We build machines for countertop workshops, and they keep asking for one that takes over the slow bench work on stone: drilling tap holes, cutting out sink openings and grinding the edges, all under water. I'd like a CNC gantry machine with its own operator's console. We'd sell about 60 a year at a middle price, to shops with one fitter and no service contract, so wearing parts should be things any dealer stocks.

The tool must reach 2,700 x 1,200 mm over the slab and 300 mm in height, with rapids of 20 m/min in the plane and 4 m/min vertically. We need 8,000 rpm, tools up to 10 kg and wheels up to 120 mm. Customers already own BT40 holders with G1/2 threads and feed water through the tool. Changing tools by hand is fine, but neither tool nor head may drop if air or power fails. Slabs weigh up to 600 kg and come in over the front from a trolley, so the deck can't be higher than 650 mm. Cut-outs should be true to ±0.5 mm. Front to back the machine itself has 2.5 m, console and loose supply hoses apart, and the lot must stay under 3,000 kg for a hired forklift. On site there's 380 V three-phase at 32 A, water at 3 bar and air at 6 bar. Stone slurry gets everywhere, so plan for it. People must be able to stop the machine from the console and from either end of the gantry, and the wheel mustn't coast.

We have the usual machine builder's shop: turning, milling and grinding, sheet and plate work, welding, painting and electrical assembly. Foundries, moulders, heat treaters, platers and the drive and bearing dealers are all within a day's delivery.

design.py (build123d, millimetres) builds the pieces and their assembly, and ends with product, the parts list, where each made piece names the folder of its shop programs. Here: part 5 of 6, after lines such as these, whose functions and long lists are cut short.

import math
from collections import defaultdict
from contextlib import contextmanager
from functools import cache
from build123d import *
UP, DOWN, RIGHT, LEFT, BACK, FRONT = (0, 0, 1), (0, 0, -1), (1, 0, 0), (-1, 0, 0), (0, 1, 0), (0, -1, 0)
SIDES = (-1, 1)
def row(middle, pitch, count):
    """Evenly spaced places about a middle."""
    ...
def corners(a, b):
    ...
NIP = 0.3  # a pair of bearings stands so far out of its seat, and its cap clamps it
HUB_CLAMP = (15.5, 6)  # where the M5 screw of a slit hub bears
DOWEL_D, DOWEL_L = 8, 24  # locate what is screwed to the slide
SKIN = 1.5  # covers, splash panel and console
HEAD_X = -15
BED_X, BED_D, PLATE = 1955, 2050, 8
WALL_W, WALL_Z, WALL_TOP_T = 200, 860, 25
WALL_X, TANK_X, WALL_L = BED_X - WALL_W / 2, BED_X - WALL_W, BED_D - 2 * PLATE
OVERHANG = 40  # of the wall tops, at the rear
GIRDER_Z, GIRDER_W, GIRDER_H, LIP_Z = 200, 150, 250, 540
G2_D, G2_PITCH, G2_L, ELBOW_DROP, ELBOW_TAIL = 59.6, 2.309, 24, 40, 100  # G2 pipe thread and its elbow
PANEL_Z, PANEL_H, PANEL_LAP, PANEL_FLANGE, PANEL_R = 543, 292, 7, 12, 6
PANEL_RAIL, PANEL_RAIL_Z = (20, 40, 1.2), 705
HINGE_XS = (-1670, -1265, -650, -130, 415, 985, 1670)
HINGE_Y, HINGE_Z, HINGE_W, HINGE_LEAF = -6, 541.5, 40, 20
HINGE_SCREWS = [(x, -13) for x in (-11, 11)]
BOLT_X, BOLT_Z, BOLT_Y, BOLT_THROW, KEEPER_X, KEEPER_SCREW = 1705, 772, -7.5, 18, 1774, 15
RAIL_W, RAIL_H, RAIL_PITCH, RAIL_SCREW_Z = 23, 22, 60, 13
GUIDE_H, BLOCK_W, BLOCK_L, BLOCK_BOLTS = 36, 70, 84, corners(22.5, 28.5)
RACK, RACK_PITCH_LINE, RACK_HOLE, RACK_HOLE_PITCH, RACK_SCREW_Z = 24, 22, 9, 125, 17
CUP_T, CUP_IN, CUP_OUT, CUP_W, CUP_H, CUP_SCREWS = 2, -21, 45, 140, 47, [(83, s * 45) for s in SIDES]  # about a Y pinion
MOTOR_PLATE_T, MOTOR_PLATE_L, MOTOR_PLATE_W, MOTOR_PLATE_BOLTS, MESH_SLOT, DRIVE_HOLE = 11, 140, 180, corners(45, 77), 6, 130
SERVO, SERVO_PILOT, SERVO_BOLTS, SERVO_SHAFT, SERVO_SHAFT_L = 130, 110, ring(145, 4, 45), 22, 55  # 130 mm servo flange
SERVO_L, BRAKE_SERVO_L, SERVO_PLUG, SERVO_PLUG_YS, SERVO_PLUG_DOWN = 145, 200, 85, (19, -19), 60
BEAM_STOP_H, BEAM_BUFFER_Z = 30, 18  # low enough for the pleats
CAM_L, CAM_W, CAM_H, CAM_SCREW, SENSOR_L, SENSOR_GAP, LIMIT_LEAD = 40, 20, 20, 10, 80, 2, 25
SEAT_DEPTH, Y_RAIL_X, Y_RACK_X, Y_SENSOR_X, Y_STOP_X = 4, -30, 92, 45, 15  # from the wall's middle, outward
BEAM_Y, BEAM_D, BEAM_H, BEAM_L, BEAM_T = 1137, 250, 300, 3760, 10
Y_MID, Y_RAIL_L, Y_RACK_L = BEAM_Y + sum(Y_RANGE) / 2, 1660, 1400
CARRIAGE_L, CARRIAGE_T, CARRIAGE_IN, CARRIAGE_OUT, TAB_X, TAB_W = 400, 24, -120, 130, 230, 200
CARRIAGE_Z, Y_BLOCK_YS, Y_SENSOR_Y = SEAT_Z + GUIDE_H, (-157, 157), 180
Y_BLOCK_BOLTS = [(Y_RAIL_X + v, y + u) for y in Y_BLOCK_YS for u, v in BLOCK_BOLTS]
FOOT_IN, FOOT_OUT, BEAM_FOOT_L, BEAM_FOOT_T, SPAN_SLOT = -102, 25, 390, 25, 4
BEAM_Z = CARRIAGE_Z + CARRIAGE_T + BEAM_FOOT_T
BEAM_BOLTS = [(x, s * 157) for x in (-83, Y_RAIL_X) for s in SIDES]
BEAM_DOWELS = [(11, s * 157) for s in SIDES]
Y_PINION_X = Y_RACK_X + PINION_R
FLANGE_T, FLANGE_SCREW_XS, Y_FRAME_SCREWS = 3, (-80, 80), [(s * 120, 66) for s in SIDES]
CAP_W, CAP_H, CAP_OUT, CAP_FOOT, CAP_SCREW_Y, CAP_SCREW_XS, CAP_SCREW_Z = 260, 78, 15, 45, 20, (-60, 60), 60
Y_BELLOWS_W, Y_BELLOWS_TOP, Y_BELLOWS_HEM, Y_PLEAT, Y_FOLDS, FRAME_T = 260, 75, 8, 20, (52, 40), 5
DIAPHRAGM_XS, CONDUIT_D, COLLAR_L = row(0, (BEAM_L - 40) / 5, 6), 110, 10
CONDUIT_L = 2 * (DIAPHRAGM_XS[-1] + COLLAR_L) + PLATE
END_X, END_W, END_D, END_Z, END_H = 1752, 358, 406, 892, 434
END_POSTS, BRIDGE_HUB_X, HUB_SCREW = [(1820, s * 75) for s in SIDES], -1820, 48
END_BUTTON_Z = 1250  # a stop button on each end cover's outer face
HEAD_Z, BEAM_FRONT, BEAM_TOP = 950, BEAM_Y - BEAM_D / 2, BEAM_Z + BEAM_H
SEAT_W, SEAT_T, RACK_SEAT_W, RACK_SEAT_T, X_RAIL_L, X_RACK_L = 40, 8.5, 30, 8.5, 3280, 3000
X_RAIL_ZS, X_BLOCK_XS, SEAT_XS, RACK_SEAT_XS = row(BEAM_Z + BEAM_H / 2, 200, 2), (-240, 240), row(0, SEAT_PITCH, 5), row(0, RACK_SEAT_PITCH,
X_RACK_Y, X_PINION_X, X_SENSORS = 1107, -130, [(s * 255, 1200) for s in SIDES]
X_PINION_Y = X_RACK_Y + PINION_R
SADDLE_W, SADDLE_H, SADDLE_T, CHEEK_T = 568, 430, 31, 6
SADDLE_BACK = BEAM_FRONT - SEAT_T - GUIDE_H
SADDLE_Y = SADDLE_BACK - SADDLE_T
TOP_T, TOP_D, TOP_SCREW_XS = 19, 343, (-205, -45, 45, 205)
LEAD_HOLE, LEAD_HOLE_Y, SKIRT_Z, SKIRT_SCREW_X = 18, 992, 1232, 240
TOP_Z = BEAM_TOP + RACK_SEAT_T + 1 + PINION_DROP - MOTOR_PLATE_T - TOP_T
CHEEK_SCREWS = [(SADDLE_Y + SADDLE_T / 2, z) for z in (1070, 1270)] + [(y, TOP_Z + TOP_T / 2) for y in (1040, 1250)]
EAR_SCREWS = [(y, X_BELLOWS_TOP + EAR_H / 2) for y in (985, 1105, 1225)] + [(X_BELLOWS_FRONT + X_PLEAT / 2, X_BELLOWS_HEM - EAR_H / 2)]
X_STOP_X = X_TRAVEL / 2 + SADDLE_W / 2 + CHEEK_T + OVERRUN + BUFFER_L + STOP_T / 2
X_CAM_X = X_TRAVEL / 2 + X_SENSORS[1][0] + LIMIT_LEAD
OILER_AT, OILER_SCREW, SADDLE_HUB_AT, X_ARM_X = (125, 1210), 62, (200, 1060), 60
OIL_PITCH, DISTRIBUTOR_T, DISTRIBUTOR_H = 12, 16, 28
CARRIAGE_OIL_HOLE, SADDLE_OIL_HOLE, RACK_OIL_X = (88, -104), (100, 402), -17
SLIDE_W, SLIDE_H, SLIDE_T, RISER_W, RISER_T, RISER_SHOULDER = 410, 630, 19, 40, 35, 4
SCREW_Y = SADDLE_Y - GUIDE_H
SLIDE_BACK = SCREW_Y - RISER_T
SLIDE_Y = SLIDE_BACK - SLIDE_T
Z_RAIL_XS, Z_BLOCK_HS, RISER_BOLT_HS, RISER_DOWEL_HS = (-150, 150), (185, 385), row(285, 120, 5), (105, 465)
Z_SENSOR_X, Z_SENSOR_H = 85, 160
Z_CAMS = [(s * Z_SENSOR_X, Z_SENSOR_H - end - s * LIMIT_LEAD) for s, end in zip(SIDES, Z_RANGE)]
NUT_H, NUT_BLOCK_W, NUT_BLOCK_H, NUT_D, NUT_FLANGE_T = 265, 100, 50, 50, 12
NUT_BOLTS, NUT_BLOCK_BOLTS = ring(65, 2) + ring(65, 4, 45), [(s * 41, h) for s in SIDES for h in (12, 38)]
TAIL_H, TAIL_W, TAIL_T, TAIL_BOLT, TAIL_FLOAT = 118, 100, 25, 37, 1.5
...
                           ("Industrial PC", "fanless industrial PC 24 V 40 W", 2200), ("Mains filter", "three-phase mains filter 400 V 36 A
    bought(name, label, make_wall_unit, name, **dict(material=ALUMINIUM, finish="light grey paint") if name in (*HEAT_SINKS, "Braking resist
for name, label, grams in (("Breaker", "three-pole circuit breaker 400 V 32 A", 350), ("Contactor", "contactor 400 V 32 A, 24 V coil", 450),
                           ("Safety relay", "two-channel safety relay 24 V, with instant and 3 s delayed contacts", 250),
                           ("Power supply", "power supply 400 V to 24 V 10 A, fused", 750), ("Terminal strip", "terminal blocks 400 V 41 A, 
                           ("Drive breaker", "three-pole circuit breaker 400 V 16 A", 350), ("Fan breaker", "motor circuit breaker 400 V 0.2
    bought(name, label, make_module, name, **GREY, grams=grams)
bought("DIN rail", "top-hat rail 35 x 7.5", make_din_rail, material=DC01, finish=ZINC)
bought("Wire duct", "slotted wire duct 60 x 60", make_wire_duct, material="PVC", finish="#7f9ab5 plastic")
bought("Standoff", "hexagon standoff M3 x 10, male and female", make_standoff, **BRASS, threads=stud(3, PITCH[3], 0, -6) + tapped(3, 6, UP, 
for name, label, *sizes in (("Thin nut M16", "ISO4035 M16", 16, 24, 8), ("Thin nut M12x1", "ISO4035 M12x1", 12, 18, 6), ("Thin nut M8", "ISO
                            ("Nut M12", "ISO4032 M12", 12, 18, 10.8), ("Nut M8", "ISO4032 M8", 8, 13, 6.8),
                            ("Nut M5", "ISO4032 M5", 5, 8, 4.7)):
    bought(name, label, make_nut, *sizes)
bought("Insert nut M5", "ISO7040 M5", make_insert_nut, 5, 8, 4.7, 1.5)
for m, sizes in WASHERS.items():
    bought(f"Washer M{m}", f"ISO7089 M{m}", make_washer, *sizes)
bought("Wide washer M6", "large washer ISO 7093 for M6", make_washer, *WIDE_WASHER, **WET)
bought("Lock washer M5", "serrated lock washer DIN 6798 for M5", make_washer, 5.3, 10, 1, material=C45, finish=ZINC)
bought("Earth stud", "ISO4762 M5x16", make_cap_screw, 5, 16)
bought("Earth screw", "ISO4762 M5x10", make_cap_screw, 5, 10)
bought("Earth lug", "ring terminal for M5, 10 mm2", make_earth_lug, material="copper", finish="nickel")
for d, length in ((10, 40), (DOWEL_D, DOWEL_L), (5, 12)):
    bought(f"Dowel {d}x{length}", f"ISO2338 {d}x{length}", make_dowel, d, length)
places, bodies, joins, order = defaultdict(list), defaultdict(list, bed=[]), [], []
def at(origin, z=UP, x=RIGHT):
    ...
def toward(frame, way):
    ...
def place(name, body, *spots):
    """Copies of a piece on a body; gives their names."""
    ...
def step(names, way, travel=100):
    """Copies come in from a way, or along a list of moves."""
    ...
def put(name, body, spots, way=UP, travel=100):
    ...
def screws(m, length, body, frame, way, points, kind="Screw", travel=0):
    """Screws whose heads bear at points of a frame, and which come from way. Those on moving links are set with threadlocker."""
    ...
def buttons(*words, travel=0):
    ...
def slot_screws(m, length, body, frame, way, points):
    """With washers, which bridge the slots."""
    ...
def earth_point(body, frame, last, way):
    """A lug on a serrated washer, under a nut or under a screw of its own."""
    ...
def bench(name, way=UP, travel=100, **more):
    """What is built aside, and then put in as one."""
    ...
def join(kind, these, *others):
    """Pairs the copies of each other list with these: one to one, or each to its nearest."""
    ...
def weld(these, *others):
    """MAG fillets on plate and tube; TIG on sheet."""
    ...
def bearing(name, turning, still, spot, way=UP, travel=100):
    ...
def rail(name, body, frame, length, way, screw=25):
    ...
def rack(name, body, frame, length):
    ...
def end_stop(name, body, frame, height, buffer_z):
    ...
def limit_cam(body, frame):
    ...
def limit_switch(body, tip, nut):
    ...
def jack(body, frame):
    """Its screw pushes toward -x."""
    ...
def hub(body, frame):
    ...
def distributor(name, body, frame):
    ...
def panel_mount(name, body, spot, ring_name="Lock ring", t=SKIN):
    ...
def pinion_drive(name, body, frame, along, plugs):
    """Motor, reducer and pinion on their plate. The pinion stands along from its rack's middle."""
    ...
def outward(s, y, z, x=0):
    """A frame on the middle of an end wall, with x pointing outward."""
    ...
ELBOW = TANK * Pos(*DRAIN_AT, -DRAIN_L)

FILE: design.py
def build_bridge():
    for s in SIDES:
        carriage = outward(s, BEAM_Y, CARRIAGE_Z)
        put("Carriage", "bridge", carriage)
        screws(8, 25, "bridge", carriage, UP, [(x, y, CARRIAGE_T - 9) for x, y in Y_BLOCK_BOLTS])
        distributor("Carriage distributor", "bridge", carriage * Pos(0, 0, CARRIAGE_T))
        for end in SIDES:
            flange = at((s * WALL_X, BEAM_Y + end * CARRIAGE_L / 2, WALL_Z), UP, (-end, 0, 0))
            put("Carriage flange", "bridge", flange, (0, end, 0), 30)
            buttons(6, 12, "bridge", flange, FRONT, [(x, -FLANGE_T, CARRIAGE_Z - WALL_Z + CARRIAGE_T / 2) for x in FLANGE_SCREW_XS])
    join("press", put("Dowel 10x40", "bridge", [places["Carriage"][0] * Pos(x, y, 5) for x, y in BEAM_DOWELS], UP, 30), ["Carriage-1"])
    beam, feet = Pos(0, BEAM_Y, BEAM_Z), [outward(s, BEAM_Y, BEAM_Z - BEAM_FOOT_T) for s in SIDES]
    seats = [at((0, BEAM_FRONT, z), FRONT) for z in X_RAIL_ZS]
    with bench("beam"):
        channel = put("Beam channel", "bridge", beam)
        weld(channel, put("Diaphragm", "bridge", [beam * Pos(x, 0, BEAM_H / 2) for x in DIAPHRAGM_XS], BACK, 260))
        weld(channel, put("Beam back", "bridge", beam * Pos(0, BEAM_D / 2, 0), BACK), put("Beam foot", "bridge", feet, DOWN))
        bars = [put("Rail seat", "bridge", [seat * Pos(x, 0, 0) for x in SEAT_XS], FRONT) for seat in seats]
        weld(channel, *bars, put("Rack seat", "bridge", [Pos(X_PINION_X + x, X_RACK_Y - RACK_PITCH_LINE + RACK_HOLE, BEAM_TOP) for x in RACK_SEAT_XS]))
        weld(channel, put("Beam flange", "bridge", [beam * Pos(s * (END_X - CHEEK_T / 2), 0, 0) for s in SIDES], UP, 400))
    ends = [beam * at((s * CONDUIT_L / 2, 0, BEAM_H / 2), (-s, 0, 0), BACK) for s in SIDES]
    conduit = put("Beam conduit", "bridge", ends[0], RIGHT, BEAM_L + 10)
    for s, end in zip(SIDES, ends):
        join("glue", conduit, put("Conduit collar", "bridge", end, (s, 0, 0), 40))
    for foot in feet:
        slot_screws(16, 50, "bridge", foot, UP, [(x, y, BEAM_FOOT_T) for x, y in BEAM_BOLTS])
    for seat, bar in zip(seats, bars):
        join("press", put("Dowel 5x12", "bridge", [seat * Pos(x, -RAIL_W / 2 - 2.5, 0.5) for x in SEAT_XS], FRONT, 20), bar)
        rail("X rail", "bridge", seat * Pos(0, 0, SEAT_T), X_RAIL_L, FRONT, 20)
        for x, s in zip(X_BLOCK_XS, SIDES):
            step(place("Guide block", "saddle", seat * Pos(HEAD_X + x, 0, SEAT_T)), (s, 0, 0), X_RAIL_L / 2 + BLOCK_L / 2 + 2 - s * (HEAD_X + x))
    rack("X rack", "bridge", at((X_PINION_X, X_RACK_Y, BEAM_TOP + RACK_SEAT_T), UP, BACK), X_RACK_L)
    for s in SIDES:
        end_stop("Beam stop", "bridge", at((s * X_STOP_X, BEAM_FRONT, BEAM_Z + BEAM_H / 2), FRONT, (0, 0, s)), BEAM_STOP_H, BEAM_BUFFER_Z)
        limit_cam("bridge", at((s * X_CAM_X, X_SENSORS[0][1], BEAM_TOP), UP, BACK))
        for end in SIDES:
            limit_switch("bridge", outward(s, BEAM_Y + end * Y_SENSOR_Y, WALL_Z + CAM_H + SENSOR_GAP, Y_SENSOR_X), CARRIAGE_Z + CARRIAGE_T - WALL_Z - CAM_H - SENSOR_GAP)
        pinion_drive("left y" if s < 0 else "right y", "bridge", outward(s, BEAM_Y, CARRIAGE_Z + CARRIAGE_T, Y_PINION_X), s * (BEAM_Y - Y_MID), s * 90)
        cup = outward(s, BEAM_Y, CARRIAGE_Z, Y_PINION_X)
        put("Pinion guard", "bridge", cup, DOWN, 60)
        buttons(5, 10, "bridge", cup, DOWN, [(x, y, -CUP_T) for x, y in CUP_SCREWS])
        put("Cover post", "bridge", [Pos(s * x, BEAM_Y + y, BEAM_TOP) for x, y in END_POSTS], UP, 14)
    hub("bridge", Pos(BRIDGE_HUB_X, BEAM_Y, BEAM_TOP))


SLIDE, SADDLE, SADDLE_TOP = Pos(HEAD_X, SLIDE_Y, HEAD_Z), Pos(HEAD_X, SADDLE_Y, HEAD_Z), Pos(HEAD_X, 0, TOP_Z + TOP_T)
SCREW, SPINDLE = Pos(HEAD_X, SCREW_Y, HEAD_Z), Pos(HEAD_X + SPINDLE_X, SPINDLE_Y, NOSE_Z)
Z_SERVO, SHELF = SCREW * Pos(0, 0, Z_PLATE_H + MOTOR_PLATE_T) * Rot(0, 0, -90), Pos(HEAD_X + MOTOR_X, SPINDLE_Y, HEAD_Z + SHELF_H)
MANIFOLD, PUSHER = SLIDE * Pos(MANIFOLD_AT[0], 0, MANIFOLD_AT[1]), SPINDLE * Pos(0, 0, BRACKET_TOP)
CLAWS = [SPINDLE * Rot(0, 0, way) for way in CLAW_WAYS]


def build_ball_screw():
    top, low = THRUST_H + THRUST_T + NIP, TAIL_H + TAIL_T
    screw = place("Ball screw", "z screw", SCREW)
    step(screw + place("Ball nut", "saddle", SCREW * Pos(0, 0, NUT_H + NUT_BLOCK_H)), UP)
    put("Nut block", "saddle", SCREW * Pos(0, 0, NUT_H), DOWN, 200)
    screws(8, 25, "saddle", SCREW, UP, [(x, y, NUT_H + NUT_BLOCK_H + NUT_FLANGE_T) for x, y in NUT_BOLTS])
    upper = put("Ring buffer", "head", SCREW * Pos(0, 0, THRUST_H - RING_BUFFER_T), UP, 120)
    thrust = put("Thrust block", "head", SCREW * Pos(0, 0, THRUST_H), UP, 110)
    for k in (2, 1):
        join("press", bearing("Thrust", "z screw", "head", SCREW * Pos(0, 0, top - 15 * k))[0], screw)
    put("Screw locknut", "z screw", SCREW * Pos(0, 0, top), UP, 60)
    put("Thrust cap", "head", SCREW * Pos(0, 0, top), UP, 60)
    screws(6, 20, "head", SCREW, UP, [(x, y, top + THRUST_CAP_T) for x, y in THRUST_CAP_SCREWS])
    lower = put("Ring buffer", "head", SCREW * Pos(0, 0, low), DOWN, 40)
    inner, outer = bearing("Tail", "z screw", "head", SCREW * Pos(0, 0, low - 14), DOWN, 30)
    tail = put("Tail block", "head", SCREW * Pos(0, 0, TAIL_H), DOWN, 30)
    join("press", inner, screw)
    join("glue", upper, thrust)
    join("glue", lower, tail)

def build_z_unit():
    put("Saddle", "saddle", SADDLE)
    put("Z bellows", "head", SADDLE, FRONT, 40)
    buttons(4, 10, "saddle", SADDLE, FRONT, [(x, POCKET_D - SKIN, POCKET_H - Z_BAR_H / 2) for x in Z_BELLOWS_XS])
    put("Guide block", "saddle", [SCREW * at((x, 0, h), BACK, UP) for x in Z_RAIL_XS for h in Z_BLOCK_HS], FRONT, 40)
    screws(8, 35, "saddle", SADDLE, BACK, [(x + v, SADDLE_T - 9, h + u) for x in Z_RAIL_XS for h in Z_BLOCK_HS for u, v in BLOCK_BOLTS])
    put("Saddle top", "saddle", Pos(HEAD_X, SADDLE_BACK, TOP_Z), BACK)
    screws(8, 35, "saddle", SADDLE, FRONT, [(x, 9, TOP_Z + TOP_T / 2 - HEAD_Z) for x in TOP_SCREW_XS])
    for s in SIDES:
        tip = at((HEAD_X + s * Z_SENSOR_X, SLIDE_BACK + CAM_H + SENSOR_GAP, HEAD_Z + Z_SENSOR_H), BACK)
        put("Limit switch", "saddle", tip, BACK, SENSOR_L)
        put("Thin nut M12x1", "saddle", SADDLE * at((s * Z_SENSOR_X, 0, Z_SENSOR_H), FRONT), FRONT, 55)
    with bench("z slide", UP, SLIDE_H):
        plate = put("Slide", "head", SLIDE)
        for way, spots in SLIDE_DOWELS.items():
            start = SLIDE_T / 2 + way[1] * (SLIDE_T - DOWEL_L) / 2
            join("press", put(f"Dowel {DOWEL_D}x{DOWEL_L}", "head", [SLIDE * at((x, start, h), way) for x, h in spots], way, 20), plate)
        put("Riser", "head", [SLIDE * Pos(x, SLIDE_T, 0) for x in Z_RAIL_XS], BACK)
        screws(8, 25, "head", SLIDE, FRONT, [(x, 9, h) for x in Z_RAIL_XS for h in RISER_BOLT_HS])
        for x in Z_RAIL_XS:
            rail("Z rail", "head", SCREW * at((x, 0, SLIDE_H / 2), BACK, UP), SLIDE_H, BACK)
        for x, h in Z_CAMS:
            limit_cam("head", SLIDE * at((x, SLIDE_T, h), BACK))
        with bench("ball screw", BACK):
            build_ball_screw()
        screws(8, 25, "head", SLIDE, FRONT, [(x, 9, THRUST_H + h) for x, h in THRUST_BOLTS] + [(s * TAIL_BOLT, 9, TAIL_H + TAIL_T / 2) for s in SIDES])
        coupling = put("Coupling", "z screw", SCREW * Pos(0, 0, COUPLING_H), UP, 40)
        put("Pillar", "head", [SCREW * Pos(x, y, THRUST_H + THRUST_T) for x, y in PILLARS], UP, 20)
        put("Z motor plate", "head", SCREW * Pos(0, 0, Z_PLATE_H), UP, 20)
        screws(8, 130, "head", SCREW, UP, [(x, y, Z_PLATE_H + MOTOR_PLATE_T) for x, y in PILLARS])
        rotor = place("Brake servo rotor", "z screw", Z_SERVO)
        step(place("Brake servo case", "head", Z_SERVO) + rotor, UP, 70)
        join("clamp", coupling, rotor, ["Ball screw-1"])
        screws(8, 25, "head", Z_SERVO, UP, [(x, y, 12) for x, y in SERVO_BOLTS])
        screws(5, 16, "z screw", SCREW, BACK, [(*HUB_CLAMP, COUPLING_H + z) for z in COUPLING_CLAMP_ZS], travel=40)
    screws(8, 35, "saddle", SADDLE, BACK, [(x, SADDLE_T - 9, NUT_H + h) for x, h in NUT_BLOCK_BOLTS])
    put("Head tray", "head", SLIDE, DOWN, 30)
    screws(6, 16, "head", SLIDE, DOWN, [(x, SLIDE_T / 2, -HEAD_TRAY_T) for x in HEAD_TRAY_XS], "Countersunk screw")
    buttons(4, 12, "head", SADDLE, DOWN, [(x, POCKET_D - 0.5 - Z_PLEAT / 2, -HEAD_TRAY_T) for x in Z_BELLOWS_XS])


def build_spindle():
    on = lambda z: SPINDLE * Pos(0, 0, z)
    shaft = put("Spindle shaft", "spindle", SPINDLE)
    for k in range(2):
        join("press", bearing("Nose", "spindle", "head", on(FRONT_AT + k * FRONT_BEARING[2]), UP, 370)[0], shaft)
    put("Bearing sleeve", "spindle", on(FRONT_AT + 2 * FRONT_BEARING[2]), UP, 330)
    put("Spindle housing", "head", on(FRONT_AT), UP, 370)
    put("Nose cap", "head", on(FRONT_AT - NOSE_CAP_T), DOWN, 80)
    screws(6, 30, "head", SPINDLE, DOWN, [(x, y, FRONT_AT - NOSE_CAP_T + 7) for x, y in CAP_SCREWS], "Stainless screw")
    join("press", bearing("Top", "spindle", "head", on(REAR_AT), UP, 110)[0], shaft)
    put("Top cap", "head", on(HOUSING_TOP - 2))
    screws(6, 20, "head", SPINDLE, UP, [(x, y, HOUSING_TOP + TOP_CAP_T) for x, y in CAP_SCREWS])
    for s in SIDES:
        put("Key", "spindle", SPINDLE * at((s * (PULLEY_SEAT_D / 2 - KEY_SUNK), 0, BELT_AT - 10), UP, (s, 0, 0)), (s, 0, 0), 15)
    put("Spindle pulley", "spindle", on(REAR_AT + REAR_BEARING[2]))
    put("Spindle locknut", "spindle", on(PULLEY_TOP), UP, 30)
    put("Slinger", "spindle", on(SLINGER_LOW), DOWN, 60)
    for s in SIDES:
        screws(6, 6, "spindle", SPINDLE, (0, s, 0), [(0, s * (NOSE_D / 2 + 6), SLINGER_SCREW_Z)], "Set screw")
    with bench("drawbar", DOWN, SHAFT_L):
        step(place("Gripper body", "drawbar", SPINDLE) + [place("Gripper claw", f"claw {k}", claw)[0] for k, claw in enumerate(CLAWS, 1)], UP)
        put("Draw tube", "drawbar", on(GRIPPER_TOP), UP, 20)
        with bench("tool", DOWN, 40, aside={f"Gripper claw-{k}": toward(claw, (2.3, 0, 0)) for k, claw in enumerate(CLAWS, 1)}):  # the gripper goes in shut on a holder
            put("Pull stud", "tool", SPINDLE)
            put("Stud seal", "tool", on(STUD_SEAL_Z), UP, 10)
            put("Tool holder", "tool", SPINDLE, DOWN, 30)
    put("Disc springs", "spindle", on(SPRING_AT), UP, SHAFT_L - SPRING_AT + 5)
    put("Draw nut", "drawbar", on(DRAW_NUT_AT), UP, 40)


def build_release():
    """The rotary union, and over it the cylinder that lets the tool go."""
    union, stay = SPINDLE * Pos(0, 0, UNION_AT), PUSHER * Pos(0, -BRACKET_W / 2, 0)
    step(place("Union rotor", "drawbar", union) + place("Union body", "union", union), UP, 30)
    with bench("release", [(0, -35, 0), (0, 0, 80), (0, -350, 0)]):
        weld(put("Cylinder shelf", "head", PUSHER), put("Cylinder back", "head", SLIDE * Pos(SPINDLE_X, 0, 0), BACK))
        step(place("Cylinder case", "head", PUSHER) + place("Cylinder piston", "piston", PUSHER), UP)
        screws(10, 40, "head", PUSHER, DOWN, [(x, y, -BRACKET_T) for x, y in CYLINDER_BOLTS])
        put("Pusher fork", "piston", union * Pos(0, 0, PUSHER_GAP), DOWN, 30)
        screws(8, 30, "piston", union, DOWN, [(0, 0, PUSHER_GAP + FORK_H - FORK_BRIDGE)], "Countersunk screw")
    screws(10, 40, "head", SLIDE, FRONT, [(SPINDLE_X + x, -BRACKET_T, h) for x, h in BRACKET_BOLTS])
    put("Union stay", "head", stay, [(0, 0, 30), (0, -100, 0)])
    screws(5, 12, "head", stay, FRONT, [(s * STAY_SCREW, -FLANGE_T, -BRACKET_T / 2) for s in SIDES])


def build_head():
    with bench("z unit", FRONT, 500):
        build_z_unit()
    screws(8, 35, "saddle", SADDLE, FRONT, [(x + u, 9, z - HEAD_Z + v) for x in X_BLOCK_XS for z in X_RAIL_ZS for u, v in BLOCK_BOLTS])
    for s in SIDES:
        apron = SLIDE * at((s * SLIDE_W / 2, 0, APRON_H / 2), (0, 0, s), (s, 0, 0))
        put("Way apron", "head", apron, (s, 0, 0))
        buttons(5, 10, "head", apron, RIGHT, [(SKIN, SLIDE_T / 2, end * APRON_SCREW) for end in SIDES])
    for s, side in zip(SIDES, ("Left", "Right")):
        put(f"{side} cheek", "saddle", Pos(HEAD_X + s * (SADDLE_W + CHEEK_T) / 2, BEAM_Y, BEAM_Z), [(s * 30, 0, 0), (0, 0, 25), (0, -40, 0), (0, 0, 400)])
        screws(6, 16, "saddle", Pos(HEAD_X, 0, 0), (s, 0, 0), [(s * (SADDLE_W / 2 + CHEEK_T), y, z) for y, z in CHEEK_SCREWS], "Countersunk screw")
    for x, y in X_SENSORS:
        limit_switch("saddle", Pos(HEAD_X + x, y, BEAM_TOP + CAM_H + SENSOR_GAP), TOP_Z + TOP_T - BEAM_TOP - CAM_H - SENSOR_GAP)
    pinion_drive("x", "saddle", SADDLE_TOP * at((X_PINION_X, X_PINION_Y, 0), UP, BACK), -HEAD_X, 0)
    hub("saddle", SADDLE_TOP * Pos(*SADDLE_HUB_AT, 0))
    put("Oil pump", "saddle", SADDLE_TOP * Pos(*OILER_AT, 0))
    screws(6, 16, "saddle", SADDLE_TOP, UP, [(OILER_AT[0] + s * OILER_SCREW, OILER_AT[1], 3) for s in SIDES])
    distributor("Saddle distributor", "saddle", SADDLE_TOP)

    clamps = [Pos(HEAD_X + SPINDLE_X, SPINDLE_Y, HEAD_Z + h) for h in CLAMP_HS]
    put("Clamp base", "head", clamps, FRONT)
    for clamp in clamps:
        screws(10, 110, "head", clamp, FRONT, [(x, CLAMP_GAP / 2 + 11, z) for x, z in corners(CLAMP_BOLT, CLAMP_FOOT_BOLT)])
    with bench("spindle unit", FRONT, 200):
        build_spindle()
    join("clamp", put("Clamp cap", "head", clamps, FRONT), ["Spindle housing-1"])
    for clamp in clamps:
        screws(10, 90, "head", clamp, FRONT, [(s * CLAMP_BOLT, 11 - HOUSING_D / 2 - CLAMP_WALL, 0) for s in SIDES])
    back = SLIDE * Pos(MOTOR_X, 0, SHELF_H)
    with bench("motor bracket", FRONT, 200):
        shelf, plate = put("Motor shelf", "head", SHELF), put("Shelf back", "head", back, DOWN)
        weld(shelf, plate)
        weld(put("Shelf gusset", "head", back * Pos(GUSSET_T - SHELF_W / 2, -SHELF_BACK_T, 0), FRONT), shelf, plate)
    slot_screws(10, 30, "head", back, FRONT, [(x, -SHELF_BACK_T, h) for x, h in SHELF_BOLTS[:2]])
    jack("head", SLIDE * at((BELT_JACK_AT[0], 0, BELT_JACK_AT[1]), FRONT))
    motor = SHELF * Pos(0, 0, SHELF_T)
    step(place("Spindle motor case", "head", motor) + place("Spindle motor rotor", "spindle rotor", motor), UP)
    screws(12, 30, "head", motor, UP, [(x, y, 16) for x, y in MOTOR_BOLTS])
    put("Key", "spindle rotor", motor * Pos(MOTOR_SHAFT / 2 - KEY_SUNK, 0, MOTOR_KEY_Z), RIGHT, 15)
    pulley = motor * Pos(0, 0, MOTOR_PULLEY_Z)
    put("Motor pulley", "spindle rotor", pulley, DOWN, MOTOR_SHAFT_L)
    put("Pulley washer", "spindle rotor", pulley * at((0, 0, 0), DOWN), DOWN, 20)
    screws(12, 30, "spindle rotor", pulley, DOWN, [(0, 0, -PULLEY_WASHER_T)], "Countersunk screw")
    order.append({"put": place("Belt", "head", SPINDLE * Pos(0, 0, BELT_AT)), "in_place": "wound"})  # an endless belt, looped over its pulleys with the motor slid in
    slot_screws(10, 30, "head", back, FRONT, [(x, -SHELF_BACK_T, h) for x, h in SHELF_BOLTS[2:]])  # all four lie below the pulley, and lock the tension
    put("Belt lid", "head", SLIDE, [(0, 0, 60), (0, -250, 0)])
    buttons(5, 10, "head", SLIDE, FRONT, [(x, -SKIN, h) for x, h in LID_SCREWS])
    with bench("guard", FRONT, 250):
        weld(put("Belt guard", "head", SLIDE), put("Belt guard floor", "head", SLIDE * Pos(0, 0, GUARD_HS[0]), DOWN))
    buttons(5, 10, "head", SLIDE, FRONT, [(x, -SKIN, h) for x, h in GUARD_SCREWS])
    put("Water manifold", "head", MANIFOLD, FRONT)
    screws(6, 40, "head", MANIFOLD, FRONT, [(u, -MANIFOLD_T, v) for u, v in MANIFOLD_SCREWS])
    put("Tube fitting", "head", [MANIFOLD * at((0, -MANIFOLD_T, z - 2), FRONT) for z in MANIFOLD_PORTS], FRONT, 10)
    put("Nipple", "head", MANIFOLD * Pos(0, -9, MANIFOLD_L / 2), UP, 10)
    for s in SIDES:
        put("Cover post", "head", [SLIDE * at((s * SLIDE_W / 2, SLIDE_T / 2, h), (s, 0, 0), UP) for h in HEAD_POST_HS], (s, 0, 0), 14)
    put("Head back", "head", Pos(HEAD_X, COVER_Y + COVER_D, HEAD_Z + Z_PLATE_H - 20), BACK, 50)
    buttons(5, 10, "head", SCREW, BACK, [(s * HOOD_SCREW_X, Z_PLATE_BACK + SKIN, Z_PLATE_H + MOTOR_PLATE_T / 2) for s in SIDES])
    put("Head mast", "head", SLIDE * Pos(Z_CHAIN_X, 0, 0), [(0, -20, 0), (0, 0, 60), (100, 0, 0), (0, 0, 400)])
    screws(8, 20, "head", SLIDE, FRONT, [(Z_CHAIN_X + s * MAST_SCREW, -MAST_T, h) for s in SIDES for h in MAST_HS])
    build_release()
    hub("head", at((HEAD_X + Z_CHAIN_X, Z_CHAIN_Y - MAST_T, HEAD_HUB_Z), FRONT))
    put("Saddle mast", "saddle", SADDLE_TOP * Pos(Z_CHAIN_X, Z_CHAIN_Y + 2 * Z_CHAIN_R, 0))
    screws(8, 20, "saddle", SADDLE_TOP, UP, [(Z_CHAIN_X + s * MAST_SCREW, Z_CHAIN_Y + 2 * Z_CHAIN_R + MAST_FOOT, MAST_T) for s in SIDES])


BOX, WATER, AIR = at((-BED_X, *BOX_AT), LEFT, FRONT), *[at((-WALL_X, BED_D, z), BACK, LEFT) for z in (WATER_Z, AIR_Z)]
CHAIN_PLACES = {"Y chain": at((-BED_X - CHAIN_OFF, Y_LOOP, Y_CHAIN_TOP - CHAIN_R), UP, FRONT), "X chain": Pos(X_LOOP, BEAM_Y + BEAM_D / 2 + CHAIN_OFF, X_CHAIN_TOP - CHAIN_R),
                "Z chain": at((HEAD_X + Z_CHAIN_X, Z_CHAIN_Y + Z_CHAIN_R, Z_LOOP), BACK, UP)}


def chain_screws(name, end, body, t=ARM_T):
    """Through a chain's end bracket and a plate of thickness t."""
    (_, radius, *runs), frame = CHAINS[name], CHAIN_PLACES[name]
    spots = lambda r: [(u - runs[end > 0], 0, end * r) for u in CHAIN_SCREWS]
    buttons(5, 12 + 4 * round(t / 4), body, frame, (0, 0, -end), spots(radius - FRAME_T), travel=60)
    put("Insert nut M5", body, [frame * spot for spot in facing((0, 0, end), spots(radius + t))], toward(frame, (0, 0, end)), 20)


def build_chains():
    put("Y tray", "bed", at((-BED_X, sum(Y_TRAY) / 2, GIRDER_Z), UP, BACK), LEFT)
    screws(6, 12, "bed", Pos(), LEFT, [(-BED_X - TRAY_T, y, GIRDER_Z + TRAY_SCREW_Z) for y in Y_TRAY_SCREWS])
    put("X tray", "bridge", Pos(sum(X_TRAY) / 2, BEAM_Y + BEAM_D / 2, X_TRAY_Z), BACK)
    slot_screws(6, 12, "bridge", Pos(), BACK, [(x, BEAM_Y + BEAM_D / 2 + TRAY_T, X_TRAY_Z + TRAY_SCREW_Z) for x in X_TRAY_SCREWS])
    for name, frame, holes in (("Junction box", BOX, BOX_SCREWS), ("Water valve", WATER, WATER_SCREWS), ("Air regulator", AIR, AIR_SCREWS)):
        put(name, "bed", frame, toward(frame, UP))
        screws(6, 12, "bed", frame, UP, [(u, v, 3) for u, v in holes])
    earth_point("bed", at((-BED_X, *BED_EARTH), LEFT, FRONT), "Earth screw", LEFT)
    put("Y chain", "bed", CHAIN_PLACES["Y chain"], UP, 60)
    chain_screws("Y chain", -1, "bed", TRAY_T)
    put("Y chain arm", "bridge", at((-BED_X - CHAIN_OFF, Y_ARM_Y, Y_CHAIN_TOP), UP, LEFT), BACK, 50)
    screws(8, 20, "bridge", Pos(), BACK, [(-BED_X - CHAIN_OFF + s * ARM_SCREW, Y_ARM_Y, CARRIAGE_Z + CARRIAGE_T / 2) for s in SIDES])
    chain_screws("Y chain", 1, "bridge")
    put("X chain", "bridge", CHAIN_PLACES["X chain"], UP, 60)
    chain_screws("X chain", -1, "bridge", TRAY_T)
    skirt = Pos(HEAD_X, SADDLE_BACK + TOP_D, TOP_Z + TOP_T / 2)
    put("Saddle skirt", "saddle", skirt, BACK, 60)
    buttons(6, 12, "saddle", skirt, BACK, [(s * SKIRT_SCREW_X, SKIN, 0) for s in SIDES])
    put("X chain arm", "saddle", Pos(HEAD_X + X_ARM_X, X_ARM_Y, X_CHAIN_TOP), BACK, 50)
    screws(8, 20, "saddle", Pos(), BACK, [(HEAD_X + X_ARM_X + s * ARM_SCREW, X_ARM_Y + ARM_T, TOP_Z + TOP_T / 2) for s in SIDES])
    chain_screws("X chain", 1, "saddle")
    put("Z chain", "saddle", CHAIN_PLACES["Z chain"])
    chain_screws("Z chain", -1, "head")
    chain_screws("Z chain", 1, "saddle")


def build_covers():
    for s in SIDES:
        for end, name, length in zip(SIDES, ("Front y bellows", "Rear y bellows"), Y_BELLOWS_LS):
            cap = at((s * WALL_X, BED_D + OVERHANG + CAP_OUT if end > 0 else -CAP_OUT, WALL_Z), UP, (-end, 0, 0))
            put("Way cap", "bed", cap, UP, 30)
            screws(6, 12, "bed", cap, UP, [(x, CAP_OUT + CAP_SCREW_Y, FLANGE_T) for x in CAP_SCREW_XS])
            with bench(f"{name.lower()} {len(places['Way cap'])}"):
                put(name, "bridge", cap * Pos(0, FLANGE_T, 0))
                put("Bellows clamp", "bed", cap * Pos(0, FLANGE_T, CAP_SCREW_Z), DOWN, 70)
            buttons(4, 10, "bed", cap, FRONT, [(0, 0, CAP_SCREW_Z)])
            buttons(5, 8, "bridge", cap, BACK, [(x, length + 2 * FLANGE_T, z) for x, z in Y_FRAME_SCREWS])
    for s, name, length in zip(SIDES, ("Left x bellows", "Right x bellows"), X_BELLOWS_LS):
        fixed, moving = s * (END_X - CHEEK_T), HEAD_X + s * (SADDLE_W / 2 + CHEEK_T)
        put(name, "saddle", Pos(min(fixed, moving), BEAM_Y, BEAM_Z), UP, 400)
        buttons(5, 6, "bridge", Pos(), (-s, 0, 0), [(fixed - s * SKIN, y, z) for y, z in EAR_SCREWS])
        buttons(5, 8, "saddle", Pos(), (s, 0, 0), [(moving + s * SKIN, y, z) for y, z in EAR_SCREWS])
        box = at((s * END_X, BEAM_Y, END_Z), UP, (s, 0, 0))
        with bench(f"{name.split()[0].lower()} end cover", UP, END_H):
            weld(put("End cover", "bridge", box), put("End cover lid", "bridge", box * Pos(0, 0, END_H - SKIN)))
            panel_mount("Stop button", "bridge", box * at((END_W, 0, END_BUTTON_Z - END_Z), RIGHT, UP))
        buttons(6, 12, "bridge", box, UP, [(x - END_X, y, END_H) for x, y in END_POSTS])
    cover = Pos(HEAD_X, COVER_Y, COVER_Z)
    with bench("valve floor", FRONT, 450):
        floor = put("Head floor", "head", cover)
        join("snap", put("Tube grommet", "head", Pos(HEAD_X + SPINDLE_X, LEAK_Y, COVER_Z + HEAD_FLOOR_T), UP, 20), floor)
        for (x, y), name in zip(VALVES, HOSES):
            valve, beads = Pos(HEAD_X + x, y, COVER_Z), hose_beads(name)
            put("Hose valve", "head", valve, DOWN, 20)
            put("Thin nut M12x1", "head", valve * Pos(0, 0, HEAD_FLOOR_T), UP, 20)
            put("Valve fitting", "head", valve * Pos(0, 0, VALVE_STEM - HOSE_STUD), UP, 20)
            hose = put(name, "head", valve * Pos(0, 0, -VALVE_L), DOWN, 12)
            tip = valve * Pos(0, 0, -VALVE_L - BEAD_PITCH) * Plane(beads[-1], z_dir=beads[-1] - beads[-2]).location
            join("snap", hose, put("Red nozzle" if name in ("Middle hose", "Front hose") else "Orange nozzle", "head", tip, toward(tip, UP), 12))
    buttons(5, 8, "head", Pos(HEAD_X, 0, COVER_Z), DOWN, [(x, y, 0) for x, y in FLOOR_SCREWS])
    with bench("head shroud", FRONT, 450):
        weld(put("Head cover", "head", cover), put("Head roof", "head", cover, BACK, 400))
        panel_mount("Green button", "head", at((HEAD_X + COVER_W / 2, *HEAD_BUTTON), RIGHT, UP))
    for s in SIDES:
        buttons(6, 12, "head", SLIDE, (s, 0, 0), [(s * COVER_W / 2, SLIDE_T / 2, h) for h in HEAD_POST_HS])
    put("Diamond wheel", "tool", SPINDLE * Pos(0, 0, -27), DOWN, 25)
    hinges = [Pos(x, HINGE_Y, HINGE_Z) for x in HINGE_XS]
    with bench("splash guard", FRONT):
        panel = put("Splash panel", "panel", Pos(0, 0, PANEL_Z))
        weld(panel, put("Panel rail", "panel", Pos(0, PANEL_RAIL[0] / 2, PANEL_RAIL_Z), BACK), put("Drip lip", "panel", Pos(), BACK))
        for spot in hinges:
            weld(panel, step(place("Torque hinge flap", "panel", spot) + place("Torque hinge leaf", "bed", spot), FRONT, 20)[:1])
        for s, body in zip(SIDES, ("left bolt", "right bolt")):
            spot = at((s * BOLT_X, BOLT_Y, BOLT_Z), (0, 0, s), (s, 0, 0))
            weld(panel, step(place("Bolt case", "panel", spot) + place("Barrel bolt", body, spot), FRONT, 20)[:1])
    buttons(4, 8, "bed", Pos(), FRONT, [(x + u, -2, HINGE_Z + v) for x in HINGE_XS for u, v in HINGE_SCREWS])
    for s in SIDES:
        put("Keeper", "bed", Pos(s * KEEPER_X, BOLT_Y, BOLT_Z), (s, 0, 0), 30)
    buttons(4, 10, "bed", Pos(), FRONT, [(u * KEEPER_X, -2, BOLT_Z + v) for u, v in corners(1, KEEPER_SCREW)])


CONSOLE = Pos(*CONSOLE_AT)
BACKPLATE = CONSOLE * at((CONSOLE_W / 2 - SKIN - BATTEN_T - BACKPLATE_T, BACKPLATE_Y, BACKPLATE_Z), LEFT, FRONT)
DOOR_X = -CONSOLE_W / 2 - DOOR_GAP - DOOR_T
DOOR_HINGES = [CONSOLE * at((-CONSOLE_W / 2 - DOOR_GAP / 2, CONSOLE_D - HINGE_Y, z), LEFT, DOWN) for z in DOOR_HINGE_ZS]
LOCKS = {name: CONSOLE * at((DOOR_X, LOCK_Y, z), LEFT, FRONT) for name, z in zip(("lower lock", "upper lock"), DOOR_HINGE_ZS)}
KEYBOARD_AT, MOUSE_AT, PENDANT_AT = (0, -100, DESK_Z), (305, -105, DESK_Z), (190, 170, CONSOLE_H)


def build_backplate():
    put("Backplate", "bed", BACKPLATE)
    for name, (spots, *_) in UNITS.items():
        put(name, "bed", [BACKPLATE * Pos(u, v, 0) for u, v in spots], LEFT, 30)
        buttons(5, 8, "bed", BACKPLATE, UP, [(u, v, 2) for u, v in unit_screws(name)])
    put("Wire duct", "bed", [BACKPLATE * Pos(0, v, 0) for v in DUCT_VS], LEFT, 30)
    buttons(4, 8, "bed", BACKPLATE, UP, [(u, v, 2) for u in DUCT_SCREWS for v in DUCT_VS])
    din = put("DIN rail", "bed", BACKPLATE * Pos(*DIN_AT, 0), LEFT, 30)
    buttons(4, 8, "bed", BACKPLATE, UP, [(DIN_AT[0] + u, DIN_AT[1], 1) for u in DIN_SCREWS])
    for name, (spots, *_) in MODULES.items():
        join("snap", put(name, "bed", [BACKPLATE * Pos(u, DIN_AT[1], 0) for u in spots], LEFT, 30), din)
    board = BACKPLATE * Pos(*BOARD_AT, 0)
    put("Standoff", "bed", [board * Pos(u, v, 0) for u, v in BOARD_HOLES], LEFT, 10)
    put("Relay board", "bed", board * Pos(0, 0, STANDOFF_L), LEFT, 30)
    buttons(3, 6, "bed", board, UP, [(u, v, STANDOFF_L + BOARD_T) for u, v in BOARD_HOLES])
    earth = BACKPLATE * Pos(*EARTH_AT, 0)
    put("Earth stud", "bed", earth * at((0, 0, -BACKPLATE_T), DOWN), RIGHT, 20)
    earth_point("bed", earth, "Nut M5", LEFT)

def build_console():
    mid, recess = CONSOLE * Pos(0, CONSOLE_D / 2, 0), CONSOLE * at((0, SKIN + RECESS_D, WINDOW_Z), FRONT)
    shell = put("Console shell", "bed", CONSOLE)
    weld(shell, put("Screen recess", "bed", recess, BACK), put("Batten", "bed", [BACKPLATE * Pos(u, 0, -BACKPLATE_T) for u in BATTEN_YS], LEFT))
    weld(shell, put("Hinge pad", "bed", [spot * at((0, SKIN - HINGE_Y, HINGE_SCREWS[0][1]), BACK) for spot in DOOR_HINGES], FRONT))
    floor, roof = put("Console floor", "bed", mid, DOWN), put("Console roof", "bed", mid * Pos(0, 0, CONSOLE_H - CONSOLE_ROOF_T))
    weld(put("Door frame", "bed", mid * Pos(-CONSOLE_W / 2, 0, CONSOLE_H / 2), LEFT), shell, floor, roof)
    desk = put("Desk", "bed", CONSOLE * at((DESK_X, -DESK_D / 2, DESK_Z), DOWN), FRONT)
    weld(shell, floor, roof, desk)
    weld(floor, put("Castor arm", "bed", [mid * Pos(0, s * CASTORS[-1][1], -CASTOR_ARM_T) for s in SIDES], DOWN))
    weld(desk, put("Desk rib", "bed", [CONSOLE * Pos(s * DESK_RIB_X, -DESK_D / 2, DESK_Z - SKIN) for s in SIDES], DOWN))
    join("snap", put("Grommet", "bed", CONSOLE * Pos(*DESK_LEAD, DESK_Z), UP, 20), desk)
    earth_point("bed", CONSOLE * Pos(*FLOOR_EARTH, CONSOLE_FLOOR_T), "Earth screw", [(0, 0, 60), (-300, 0, 0)])
    put("Castor", "bed", [mid * Pos(x, y, -CASTOR_ARM_T) * Rot(0, 0, 135) for x, y in CASTORS], DOWN, 30)
    put("Nut M12", "bed", [mid * Pos(x, y, 0) for x, y in CASTORS], UP, 20)
    put("Eye bolt", "bed", [mid * Pos(x, y, CONSOLE_H) for x, y in EYES], UP, 20)
    for s in SIDES:
        put("Nut M8", "bed", [mid * at((x, y, CONSOLE_H - CONSOLE_ROOF_T), DOWN) for x, y in EYES if s * y > 0], [(0, 0, -25), (0, -s * 60, 0), (0, 0, -45), (-CONSOLE_W, 0, 0)])
    screen = recess * Pos(0, SCREEN_Z - WINDOW_Z, SKIN)
    case, gasket, glass = [place(name, "bed", screen) for name in ("Screen", "Screen gasket", "Screen glass")]
    step(case + gasket + glass, FRONT)
    join("glue", gasket, case, glass)
    buttons(4, 10, "bed", screen, DOWN, [(x, y, -SKIN) for x, y in VESA])
    for name, x in zip(("Power lamp", "Red button", "Stop button", "Green button", "Red button"), BUTTON_XS):
        panel_mount(name, "bed", CONSOLE * at((x, 0, BUTTON_Z), FRONT))
    for x, z in PANEL_SOCKETS:
        panel_mount("Socket", "bed", CONSOLE * at((x, 0, z), FRONT))
    for x, (name, nut) in zip(GLAND_XS, [("Gland", "Gland nut"), *[("Conduit fitting", "Conduit nut")] * 2]):
        panel_mount(name, "bed", CONSOLE * at((x, CONSOLE_D, GLAND_Z), BACK), nut)
    join("magnet", put("Filter mat", "bed", CONSOLE * at((0, SKIN, sum(VENT_ZS) / 2), BACK), [(0, 60, 0), (0, 0, 20), (-500, 0, 0)]), shell)
    fan = CONSOLE * at((0, CONSOLE_D, FAN_Z), BACK)
    put("Fan", "bed", fan, BACK)
    buttons(4, 10, "bed", fan, DOWN, [(x, y, -SKIN) for x, y in FAN_SCREWS], travel=70)
    with bench("switchgear", [(-200, 0, 0), (0, 0, -120), (-450, 0, 0)]):
        build_backplate()
    screws(6, 12, "bed", BACKPLATE, UP, [(u, v, 0) for u in BATTEN_YS for v in BATTEN_SCREW_ZS])
    switch = CONSOLE * at((GLAND_XS[0], CONSOLE_D, SWITCH_Z), BACK)
    put("Main switch knob", "bed", switch, BACK, 30)
    put("Main switch block", "bed", switch * at((0, 0, -SKIN), DOWN), [(0, -70, 0), (-300, 0, 0)])
    with bench("door", [(0, 50, 0), (-100, 0, 0)]):
        door = put("Console door", "door", CONSOLE * at((DOOR_X, DOOR_Y, CONSOLE_H / 2), RIGHT, BACK))
        for spot in DOOR_HINGES:
            weld(door, step(place("Hinge flap", "door", spot) + place("Hinge leaf", "bed", spot), BACK, 20)[:1])
        strap = CONSOLE * at((DOOR_X, *DOOR_EARTH), RIGHT, BACK)
        put("Earth stud", "door", strap * at((0, 0, 0), DOWN), LEFT, 20)
        earth_point("door", strap * Pos(0, 0, SKIN), "Nut M5", RIGHT)
        join("glue", door, put("Door seal", "door", CONSOLE * at((DOOR_X + SKIN, CONSOLE_D / 2, CONSOLE_H / 2), RIGHT, BACK), RIGHT, 30))
        for name, lock in LOCKS.items():
            step(place("Lock case", "door", lock) + place("Lock spindle", name, lock), LEFT, 40)
            put("Lock ring", "door", lock * at((0, 0, -SKIN), DOWN), RIGHT, 30)
            put("Lock tongue", name, lock * Pos(0, 0, -LOCK_REACH), RIGHT, 10)
            buttons(4, 10, name, lock, DOWN, [(0, 0, -LOCK_REACH - 3)])
    for spot in DOOR_HINGES:
        buttons(4, 10, "bed", spot, FRONT, [(u, 4, v) for u, v in HINGE_SCREWS])
    join("rests", put("Keyboard", "bed", CONSOLE * Pos(*KEYBOARD_AT), UP, 30), desk)
    join("rests", put("Mouse", "bed", CONSOLE * Pos(*MOUSE_AT), UP, 30), desk)
    join("magnet", put("Pendant", "bed", CONSOLE * Pos(*PENDANT_AT), UP, 30), roof)


def copies(name):
    piece = shapes[name]()
    return [spot * piece for spot in places[name]]



ORANGE, DARK, CLEAR_HOSE, AIR_HOSE, EARTH = "#f08a30 rubber", "black rubber", "#e8c090 rubber", "#2a3a58 rubber", "#b8d030 rubber"
LANE, X_LANES, OUTER, MIDDLE, INNER = 15, row(8, 18, 5), -11, 2, 12
LEADS = {  # through the chains: lane, layer, diameter and finish
    "water": (0, OUTER, 12, CLEAR_HOSE), "saddle signals": (0, INNER, 8, DARK),
    "spindle power": (1, OUTER, 14, ORANGE), "air": (1, MIDDLE, 8, AIR_HOSE), "spindle encoder": (1, INNER, 8, DARK),
    "z power": (2, OUTER, 11, ORANGE), "spindle fan": (2, MIDDLE, 8, ORANGE), "z encoder": (2, INNER, 7, DARK),
    "x power": (3, OUTER, 10, ORANGE), "x encoder": (3, INNER, 7, DARK),
    "head signals": (4, OUTER, 7, DARK), "stop buttons": (4, MIDDLE, 6, DARK), "bridge signals": (4, INNER, 8, DARK),
    "right y power": (5, OUTER, 10, ORANGE), "right y encoder": (5, INNER, 7, DARK), "left y power": (6, OUTER, 10, ORANGE), "left y encoder": (6, INNER, 7, DARK),
}
Z_LANES = {"z power": -1, "z encoder": -1, "water": 0, "air": 0, "head signals": 0, "spindle power": 1, "spindle fan": 1, "spindle encoder": 1}


def spot_on(frame, *point):
    return tuple((frame * Pos(*point)).position)


def cable(d, finish, *route):
    """The route names a body, then its corners; a corner is rounded to its fourth number, or to three diameters and a little more."""
    marks, through = [], []
    for word in route:
        if isinstance(word, str):
            body = word
        else:
            marks.append((body, Vector(*word[:3]), word[3] if len(word) > 3 else 3.1 * d))
    runs = [(b[1] - a[1]).normalized() for a, b in zip(marks, marks[1:])]
    for (body, point, radius), before, after in zip(marks, runs[:1] + runs, runs + runs[-1:]):
        cut = radius * (before - after).length / (before + after).length
        for where, way in ((point - before * cut, before), (point + after * cut, after)):
            if not through or (where - Vector(through[-1][1])).length > 1:
                through.append([body, [round(v, 1) for v in where], [round(v, 3) for v in way]])
    return {"d": d, "finish": finish, "through": through}


def into(frame, point, way, lead):
    """The last corner before a plug, and the plug."""
    return [spot_on(frame, Vector(point) + Vector(way) * lead), spot_on(frame, point)]


def lug(k, lead=40):
    return into(places["Earth lug"][k], (LUG_REACH, 0, LUG_H), UP, lead)


def servo_plug(frame, name, length=SERVO_L, lead=70):
    return into(frame, (SERVO_PLUG, SERVO_PLUG_YS["encoder" in name], length - SERVO_PLUG_DOWN), UP, lead)


def hub_port(link, port, lead=35):
    return into(places["Sensor hub"][("bridge", "saddle", "head").index(link)], (0, HUB_PORTS[port], 24), UP, lead)


def oil_port(name, k, port, lead=16):
    """From a distributor's port."""
    return into(places[name][k], (oil_ports(name)[port], 0, DISTRIBUTOR_H), UP, lead)[::-1]


def chain_loop(name, across, inward, fixed_run):
    """The two corners of a chain's bend, from its fixed run on."""
    r = CHAINS[name][1] - CHAIN_H / 2 - inward
    return [(*spot_on(CHAIN_PLACES[name], r, across, s * r), r) for s in (fixed_run, -fixed_run)]


def on_head(name):
    """From the saddle through the Z chain to its plug in the head."""
    layer = INNER if name == "head signals" else LEADS[name][1]
    rise, fall = chain_loop("Z chain", 24 * Z_LANES[name], layer, 1)
    x, y = fall[:2]
    if name.startswith("z"):
        end = [(x, y, Z_CHAIN_FOOT - 8), *servo_plug(Z_SERVO, name, BRAKE_SERVO_L, 20)]
    elif name.startswith("spindle"):
        gland = into(SHELF, (MOTOR_GLAND_X, MOTOR_GLANDS[name][0], SHELF_T + MOTOR_GLANDS[name][1]), RIGHT, 160 - 2 * layer)
        end = [(x, y, 1810), (gland[0][0], y, 1730), *gland]
    elif name == "water":
        end = [(x, y, 1670), *into(MANIFOLD, (0, -9, MANIFOLD_L / 2 + 32), UP, 120)]
    elif name == "air":
        port = into(PUSHER, AIR_PORT, UP, 35)
        end = [(x, y, 1700), (port[0][0] + 10, y, 1650), (port[0][0] + 10, y, port[0][2]), *port]
    else:
        port = hub_port("head", 5, 30)
        end = [(x, y, 1835), (x - 75, y, 1835), (x - 75, port[0][1], 1835), (x - 75, *port[0][1:]), *port]
    return rise, "head", fall, *end


def on_saddle(name, lane, inward):
    """Through the X chain, and up behind the saddle."""
    low, high = chain_loop("X chain", X_LANES[lane], inward, -1)
    x, y = HEAD_X - 30 - inward, low[1]
    route = [(X_TRAY[0] + 400, *low[1:3]), low, "saddle", high, (x, y, high[2], 55 + inward)]
    if name.startswith("x"):
        plug = servo_plug(places["Servo case"][2], name)
        return [*route, (x, y, plug[0][2]), *plug]
    if name == "saddle signals":
        return [*route, (x, y, 1540), (x, 1140, 1540), (HEAD_X + SADDLE_HUB_AT[0], 1140, 1540), *hub_port("saddle", 5, 80)]
    rise, *rest = on_head(name)
    level = 1380 + LANE * lane
    return [*route, (x, y, level), (x, rise[1], level), (*rise[:2], 1620), rise, *rest]


def through_beam(y, z, dy):
    """From behind the left end, through the diaphragms, to behind the right end."""
    x = BEAM_L / 2 + 17
    return [(-x, y, z), (-x, BEAM_Y + dy, z), (x, BEAM_Y + dy, z), (x, y, z)]

def machine_cables():
    cables, sockets = [], iter(BOX_SOCKETS)
    buttons_at = [into(spot, (0, 0, -45), DOWN, 30) for spot in places["Stop button"][:2]]
    for name, (lane, inward, d, finish) in LEADS.items():
        low, high = chain_loop("Y chain", LANE * (3 - lane), inward, -1)
        x, y = low[0], Y_ARM_Y + 60 + inward
        if name in ("water", "air"):
            frame, outlet, wall, drop = (WATER, (90, 0, 40), -BED_X - 17, 1480) if name == "water" else (AIR, (40, 0, 36), -BED_X - 8, 1505)
            tip, bend = into(frame, outlet, RIGHT, -WALL_X - wall + 16 - outlet[0])[::-1]
            start = [tip, bend, (wall, BED_D - 100, tip[2]), (wall, drop, tip[2]), (wall, drop, low[2])]
        else:
            start = into(BOX, (BOX_L / 2 + 28, *next(sockets)), RIGHT, 50)[::-1]
        route = ["bed", *start, (x, Y_CHAIN_END + 90, low[2]), low, "bridge", high, (x, y, high[2], 70 + inward)]
        if name.startswith("left"):
            plug = servo_plug(places["Servo case"][0], name)
            route += [(x, y, plug[0][2]), *plug]
        elif name.startswith("right"):
            level, plug = 1110 + inward, servo_plug(places["Servo case"][1], name)
            far = through_beam(y, level, inward)
            route += [(x, y, level), *far, (*far[-1][:2], plug[0][2]), *plug]
        elif name == "bridge signals":
            port = hub_port("bridge", 5, 40)
            route += [(x, y, port[0][2]), (-1900, y, port[0][2]), (-1900, *port[0][1:]), *port]
        elif name == "stop buttons":
            route += [(x, y, END_BUTTON_Z), (buttons_at[0][0][0], y - 60, END_BUTTON_Z), *buttons_at[0]]
        else:
            level = 1000 + LANE * lane
            route += [(x, y, level), (X_TRAY[0] + 60, y, level), *on_saddle(name, lane, inward)]
        cables.append(cable(d, finish, *route))
    left, right = [[(x, y - 6, z) for x, y, z in plug] for plug in buttons_at]
    cables.append(cable(6, DARK, "bridge", *left[::-1], (left[0][0], BEAM_Y - 110, END_BUTTON_Z), (-BEAM_L / 2 - 24, BEAM_Y - 110, END_BUTTON_Z), *through_beam(BEAM_Y - 110, 1078, -24),
                        (BEAM_L / 2 + 24, BEAM_Y - 110, END_BUTTON_Z), (right[0][0], BEAM_Y - 110, END_BUTTON_Z), *right))
    coil, socket = into(WATER, (-22, 68, 40), BACK, 20)[::-1], into(BOX, (BOX_L / 2 + 28, *next(sockets)), RIGHT, 20)
    x, y, z = -BED_X - 28, BED_D + 80, coil[1][2]
    cables.append(cable(5, DARK, "bed", *coil, (coil[1][0], y, z), (x, y, z), (x, socket[0][1], z), (x, socket[0][1], 520), *socket))
    bond = lug(0, BOX_EARTH[2] - 1 - LUG_H)
    cables.append(cable(6, EARTH, "bed", spot_on(BOX, *BOX_EARTH), *bond))
    tip, bend = into(WATER, (-90, 0, 40), LEFT, 90)[::-1]
    cables.append(cable(19, CLEAR_HOSE, "bed", tip, bend, (*bend[:2], 10), (bend[0], BED_D + 400, 10)))
    (tip, bend), y = into(AIR, (-40, 0, 36), LEFT, 27)[::-1], BED_D + 95
    cables.append(cable(8, AIR_HOSE, "bed", tip, bend, (bend[0], y, AIR_Z), (-WALL_X, y, AIR_Z), (-WALL_X, y, 4.5), (-WALL_X, BED_D + 400, 4.5)))
    x, y, z = spot_on(ELBOW, 0, ELBOW_TAIL, -ELBOW_DROP)
    cables.append(cable(58, "grey rubber", "bed", (x, y, z), (x, y + 100, z), (x, y + 450, 30), (x, BED_D + 400, 30)))

    switches = [into(spot, (0, 0, SENSOR_L), UP, 15)[::-1] for spot in places["Limit switch"]]
    for port, (tail, bend) in enumerate(switches[:4]):
        x, y, z, end = math.copysign(BEAM_L / 2 + 9, tail[0]), BEAM_Y + 12 * port - 30, 1050, hub_port("bridge", port)
        across = [(x, y, z), (-x, y, z)] if x > 0 else []
        cables.append(cable(4, DARK, "bridge", tail, bend, (x, y, bend[2]), *across, (-abs(x), y, end[0][2]), *end))
    for port, (tail, bend) in enumerate(switches[4:6]):
        x, gap, end = tail[0], SADDLE_BACK + 7, hub_port("saddle", port)
        way = [(x, bend[1], 1140), (x, gap, 1165), (x, gap, 1225), (x, LEAD_HOLE_Y + 4, 1265)]
        cables.append(cable(4, DARK, "saddle", tail, bend, *way, (x, LEAD_HOLE_Y + 4, end[0][2] - 10 + 8 * port), *end))
    for port, (tail, bend) in enumerate(switches[6:], 2):
        end = hub_port("saddle", port, 22)
        around = [(bend[0], 1050, bend[2]), (end[0][0] - 70, 1050, bend[2])] if tail[0] < HEAD_X else []
        cables.append(cable(4, DARK, "saddle", tail, bend, *around, *end))
    pump = spot_on(SADDLE_TOP, OILER_AT[0] - 20, OILER_AT[1] - 35, 130)
    cables.append(cable(4, DARK, "saddle", pump, (pump[0], 1130, pump[2]), *hub_port("saddle", 4, 60)))

    button, valve = into(places["Green button"][0], (0, 0, -45), DOWN, 40), into(PUSHER, CYLINDER_PLUG, UP, 30)
    cables.append(cable(4, DARK, "head", *hub_port("head", 0, 25)[::-1], (valve[0][0], valve[0][1], 1680), *valve))
    x = button[0][0]
    cables.append(cable(4, DARK, "head", *hub_port("head", 3, 60)[::-1], (x, 688, 1745), (x, 688, 1480), (x, 780, 1480), (x, 780, button[0][2]), *button))  # its slack lets the cover come off

    outlets = [into(MANIFOLD, (0, -MANIFOLD_T - FITTING_L, z - 2), FRONT, 30)[::-1] for z in MANIFOLD_PORTS]
    elbow = into(SPINDLE, (FITTING_L, -INLET_L, UNION_AT + INLET_Z), RIGHT, 28)
    cables.append(cable(8, CLEAR_HOSE, "head", *outlets[0][:1], (outlets[0][0][0], elbow[0][1], outlets[0][0][2]), (elbow[0][0], elbow[0][1], elbow[0][2]), "union", elbow[1]))
    for (tip, bend), (x, y), lane_y in zip(outlets[1:], VALVES[::-1], (757, 635, 623, 611)):
        x += HEAD_X
        across = [(x, lane_y, tip[2])] * (abs(x - tip[0]) > 50)
        cables.append(cable(8, CLEAR_HOSE, "head", tip, (tip[0], lane_y, tip[2]), *across, (x, lane_y, 1100), (x, y, 1020), (x, y, COVER_Z + VALVE_STEM - HOSE_STUD + VALVE_FITTING_L)))
    x, y, z = spot_on(SPINDLE, 0, -LEAK_L, UNION_AT + LEAK_Z)
    cables.append(cable(6, CLEAR_HOSE, "union", (x, y, z), "head", (x, LEAK_Y, z), (x, LEAK_Y, COVER_Z - 10)))
    return cables


def oil_lines():
    """The pump feeds three distributors in line; these feed all twelve guide blocks, the ball nut and the three racks."""
    saddle, carriage, lines = "Saddle distributor", "Carriage distributor", []
    inlet = oil_port(saddle, 0, -1, 22)
    x, z = HEAD_X + OILER_AT[0] - 15, inlet[1][2]
    mains = [["saddle", (x, OILER_AT[1] - 40, z), (x, inlet[1][1], z), *inlet[::-1]]]
    low, high = chain_loop("X chain", X_LANES[0], MIDDLE, -1)
    x, y, level, end = HEAD_X - 30 - MIDDLE, low[1], TOP_Z + 90, oil_port(carriage, 0, -1, 40)
    mains.append(["saddle", *oil_port(saddle, 0, 0, level - TOP_Z - TOP_T - DISTRIBUTOR_H), (x, 1060, level), (x, y, level), (x, y, high[2], 55 + MIDDLE), high, "bridge", low,
                  (X_TRAY[0] + 400, *low[1:3]), (X_TRAY[0] + 60, 1290, end[1][2]), (end[1][0] + 50, 1290, end[1][2]), *end[::-1]])
    ends, x, level = [oil_port(carriage, k, 0, 1063 - CARRIAGE_Z - CARRIAGE_T - DISTRIBUTOR_H) for k in range(2)], BEAM_L / 2 + 17, 1063
    mains.append(["bridge", *ends[0], (-x, BEAM_Y + 20, level), (x, BEAM_Y + 20, level), *ends[1][::-1]])
    gap, face, wiper = SADDLE_BACK + 7, SADDLE_Y - 7, BLOCK_L / 2
    for s in SIDES:
        ports = [oil_port(saddle, 0, k if s < 0 else -1 - k, 14 + 5 * (k - 1)) for k in range(1, 6)]
        for k, z in enumerate(X_RAIL_ZS):
            x, y = HEAD_X + s * (Z_SENSOR_X + 4 - 8 * k), LEAD_HOLE_Y - 3
            lines.append(["saddle", *ports[k], (x, y, ports[k][1][2]), (x, y, 1265), (x + s * (40 - 6 * k), gap, 1225), (x + s * (40 - 6 * k), gap, z), (HEAD_X + s * (X_BLOCK_XS[1] - wiper), gap, z)])
        ends = [[(s * Z_RAIL_XS[1], face, h + way * lead) for lead in (wiper + 25, wiper)] for h, way in zip(Z_BLOCK_HS, (1, -1))]
        ends += [[(s * lead, SCREW_Y, NUT_H + NUT_BLOCK_H + NUT_FLANGE_T / 2) for lead in (70, 40)]] * (s > 0)
        for port, end, (u, v) in zip(ports[2:], ends, ((0, -4), (4, 2), (-4, 2))):
            x, z = s * (SADDLE_OIL_HOLE[0] + u), SADDLE_OIL_HOLE[1] + v
            way = [(x, SADDLE_BACK + 18, z), (x, face, z), (x, face, end[0][2]), *end]
            lines.append(["saddle", *port, *[(HEAD_X + x, y, HEAD_Z + z) for x, y, z in way]])
    port = oil_port(saddle, 0, 5, 34)
    lines.append(["saddle", *port, (HEAD_X + RACK_OIL_X, X_RACK_Y, port[1][2]), (HEAD_X + RACK_OIL_X, X_RACK_Y, BEAM_TOP + RACK_SEAT_T + RACK)])
    (x, y), under = CARRIAGE_OIL_HOLE, -6
    for k, frame in enumerate(places["Carriage"]):
        ways = [[(x - 4, y - 2, under), (Y_RAIL_X, y + 25, under), (Y_RAIL_X, Y_BLOCK_YS[0] + wiper, under)],
                [(x, y + 4, under), (Y_RAIL_X, y + 70, under), (Y_RAIL_X, Y_BLOCK_YS[1] - wiper, under)], [(x + 4, y - 2, RACK - GUIDE_H)]]
        for port, way in enumerate(ways, 1):
            start = oil_port(carriage, k, port)
            lines.append(["bridge", *start, spot_on(frame, *way[0][:2], start[1][2] - CARRIAGE_Z), *[spot_on(frame, p) for p in way]])
    return [cable(6, CLEAR_HOSE, *route) for route in mains] + [cable(4, CLEAR_HOSE, *route) for route in lines]
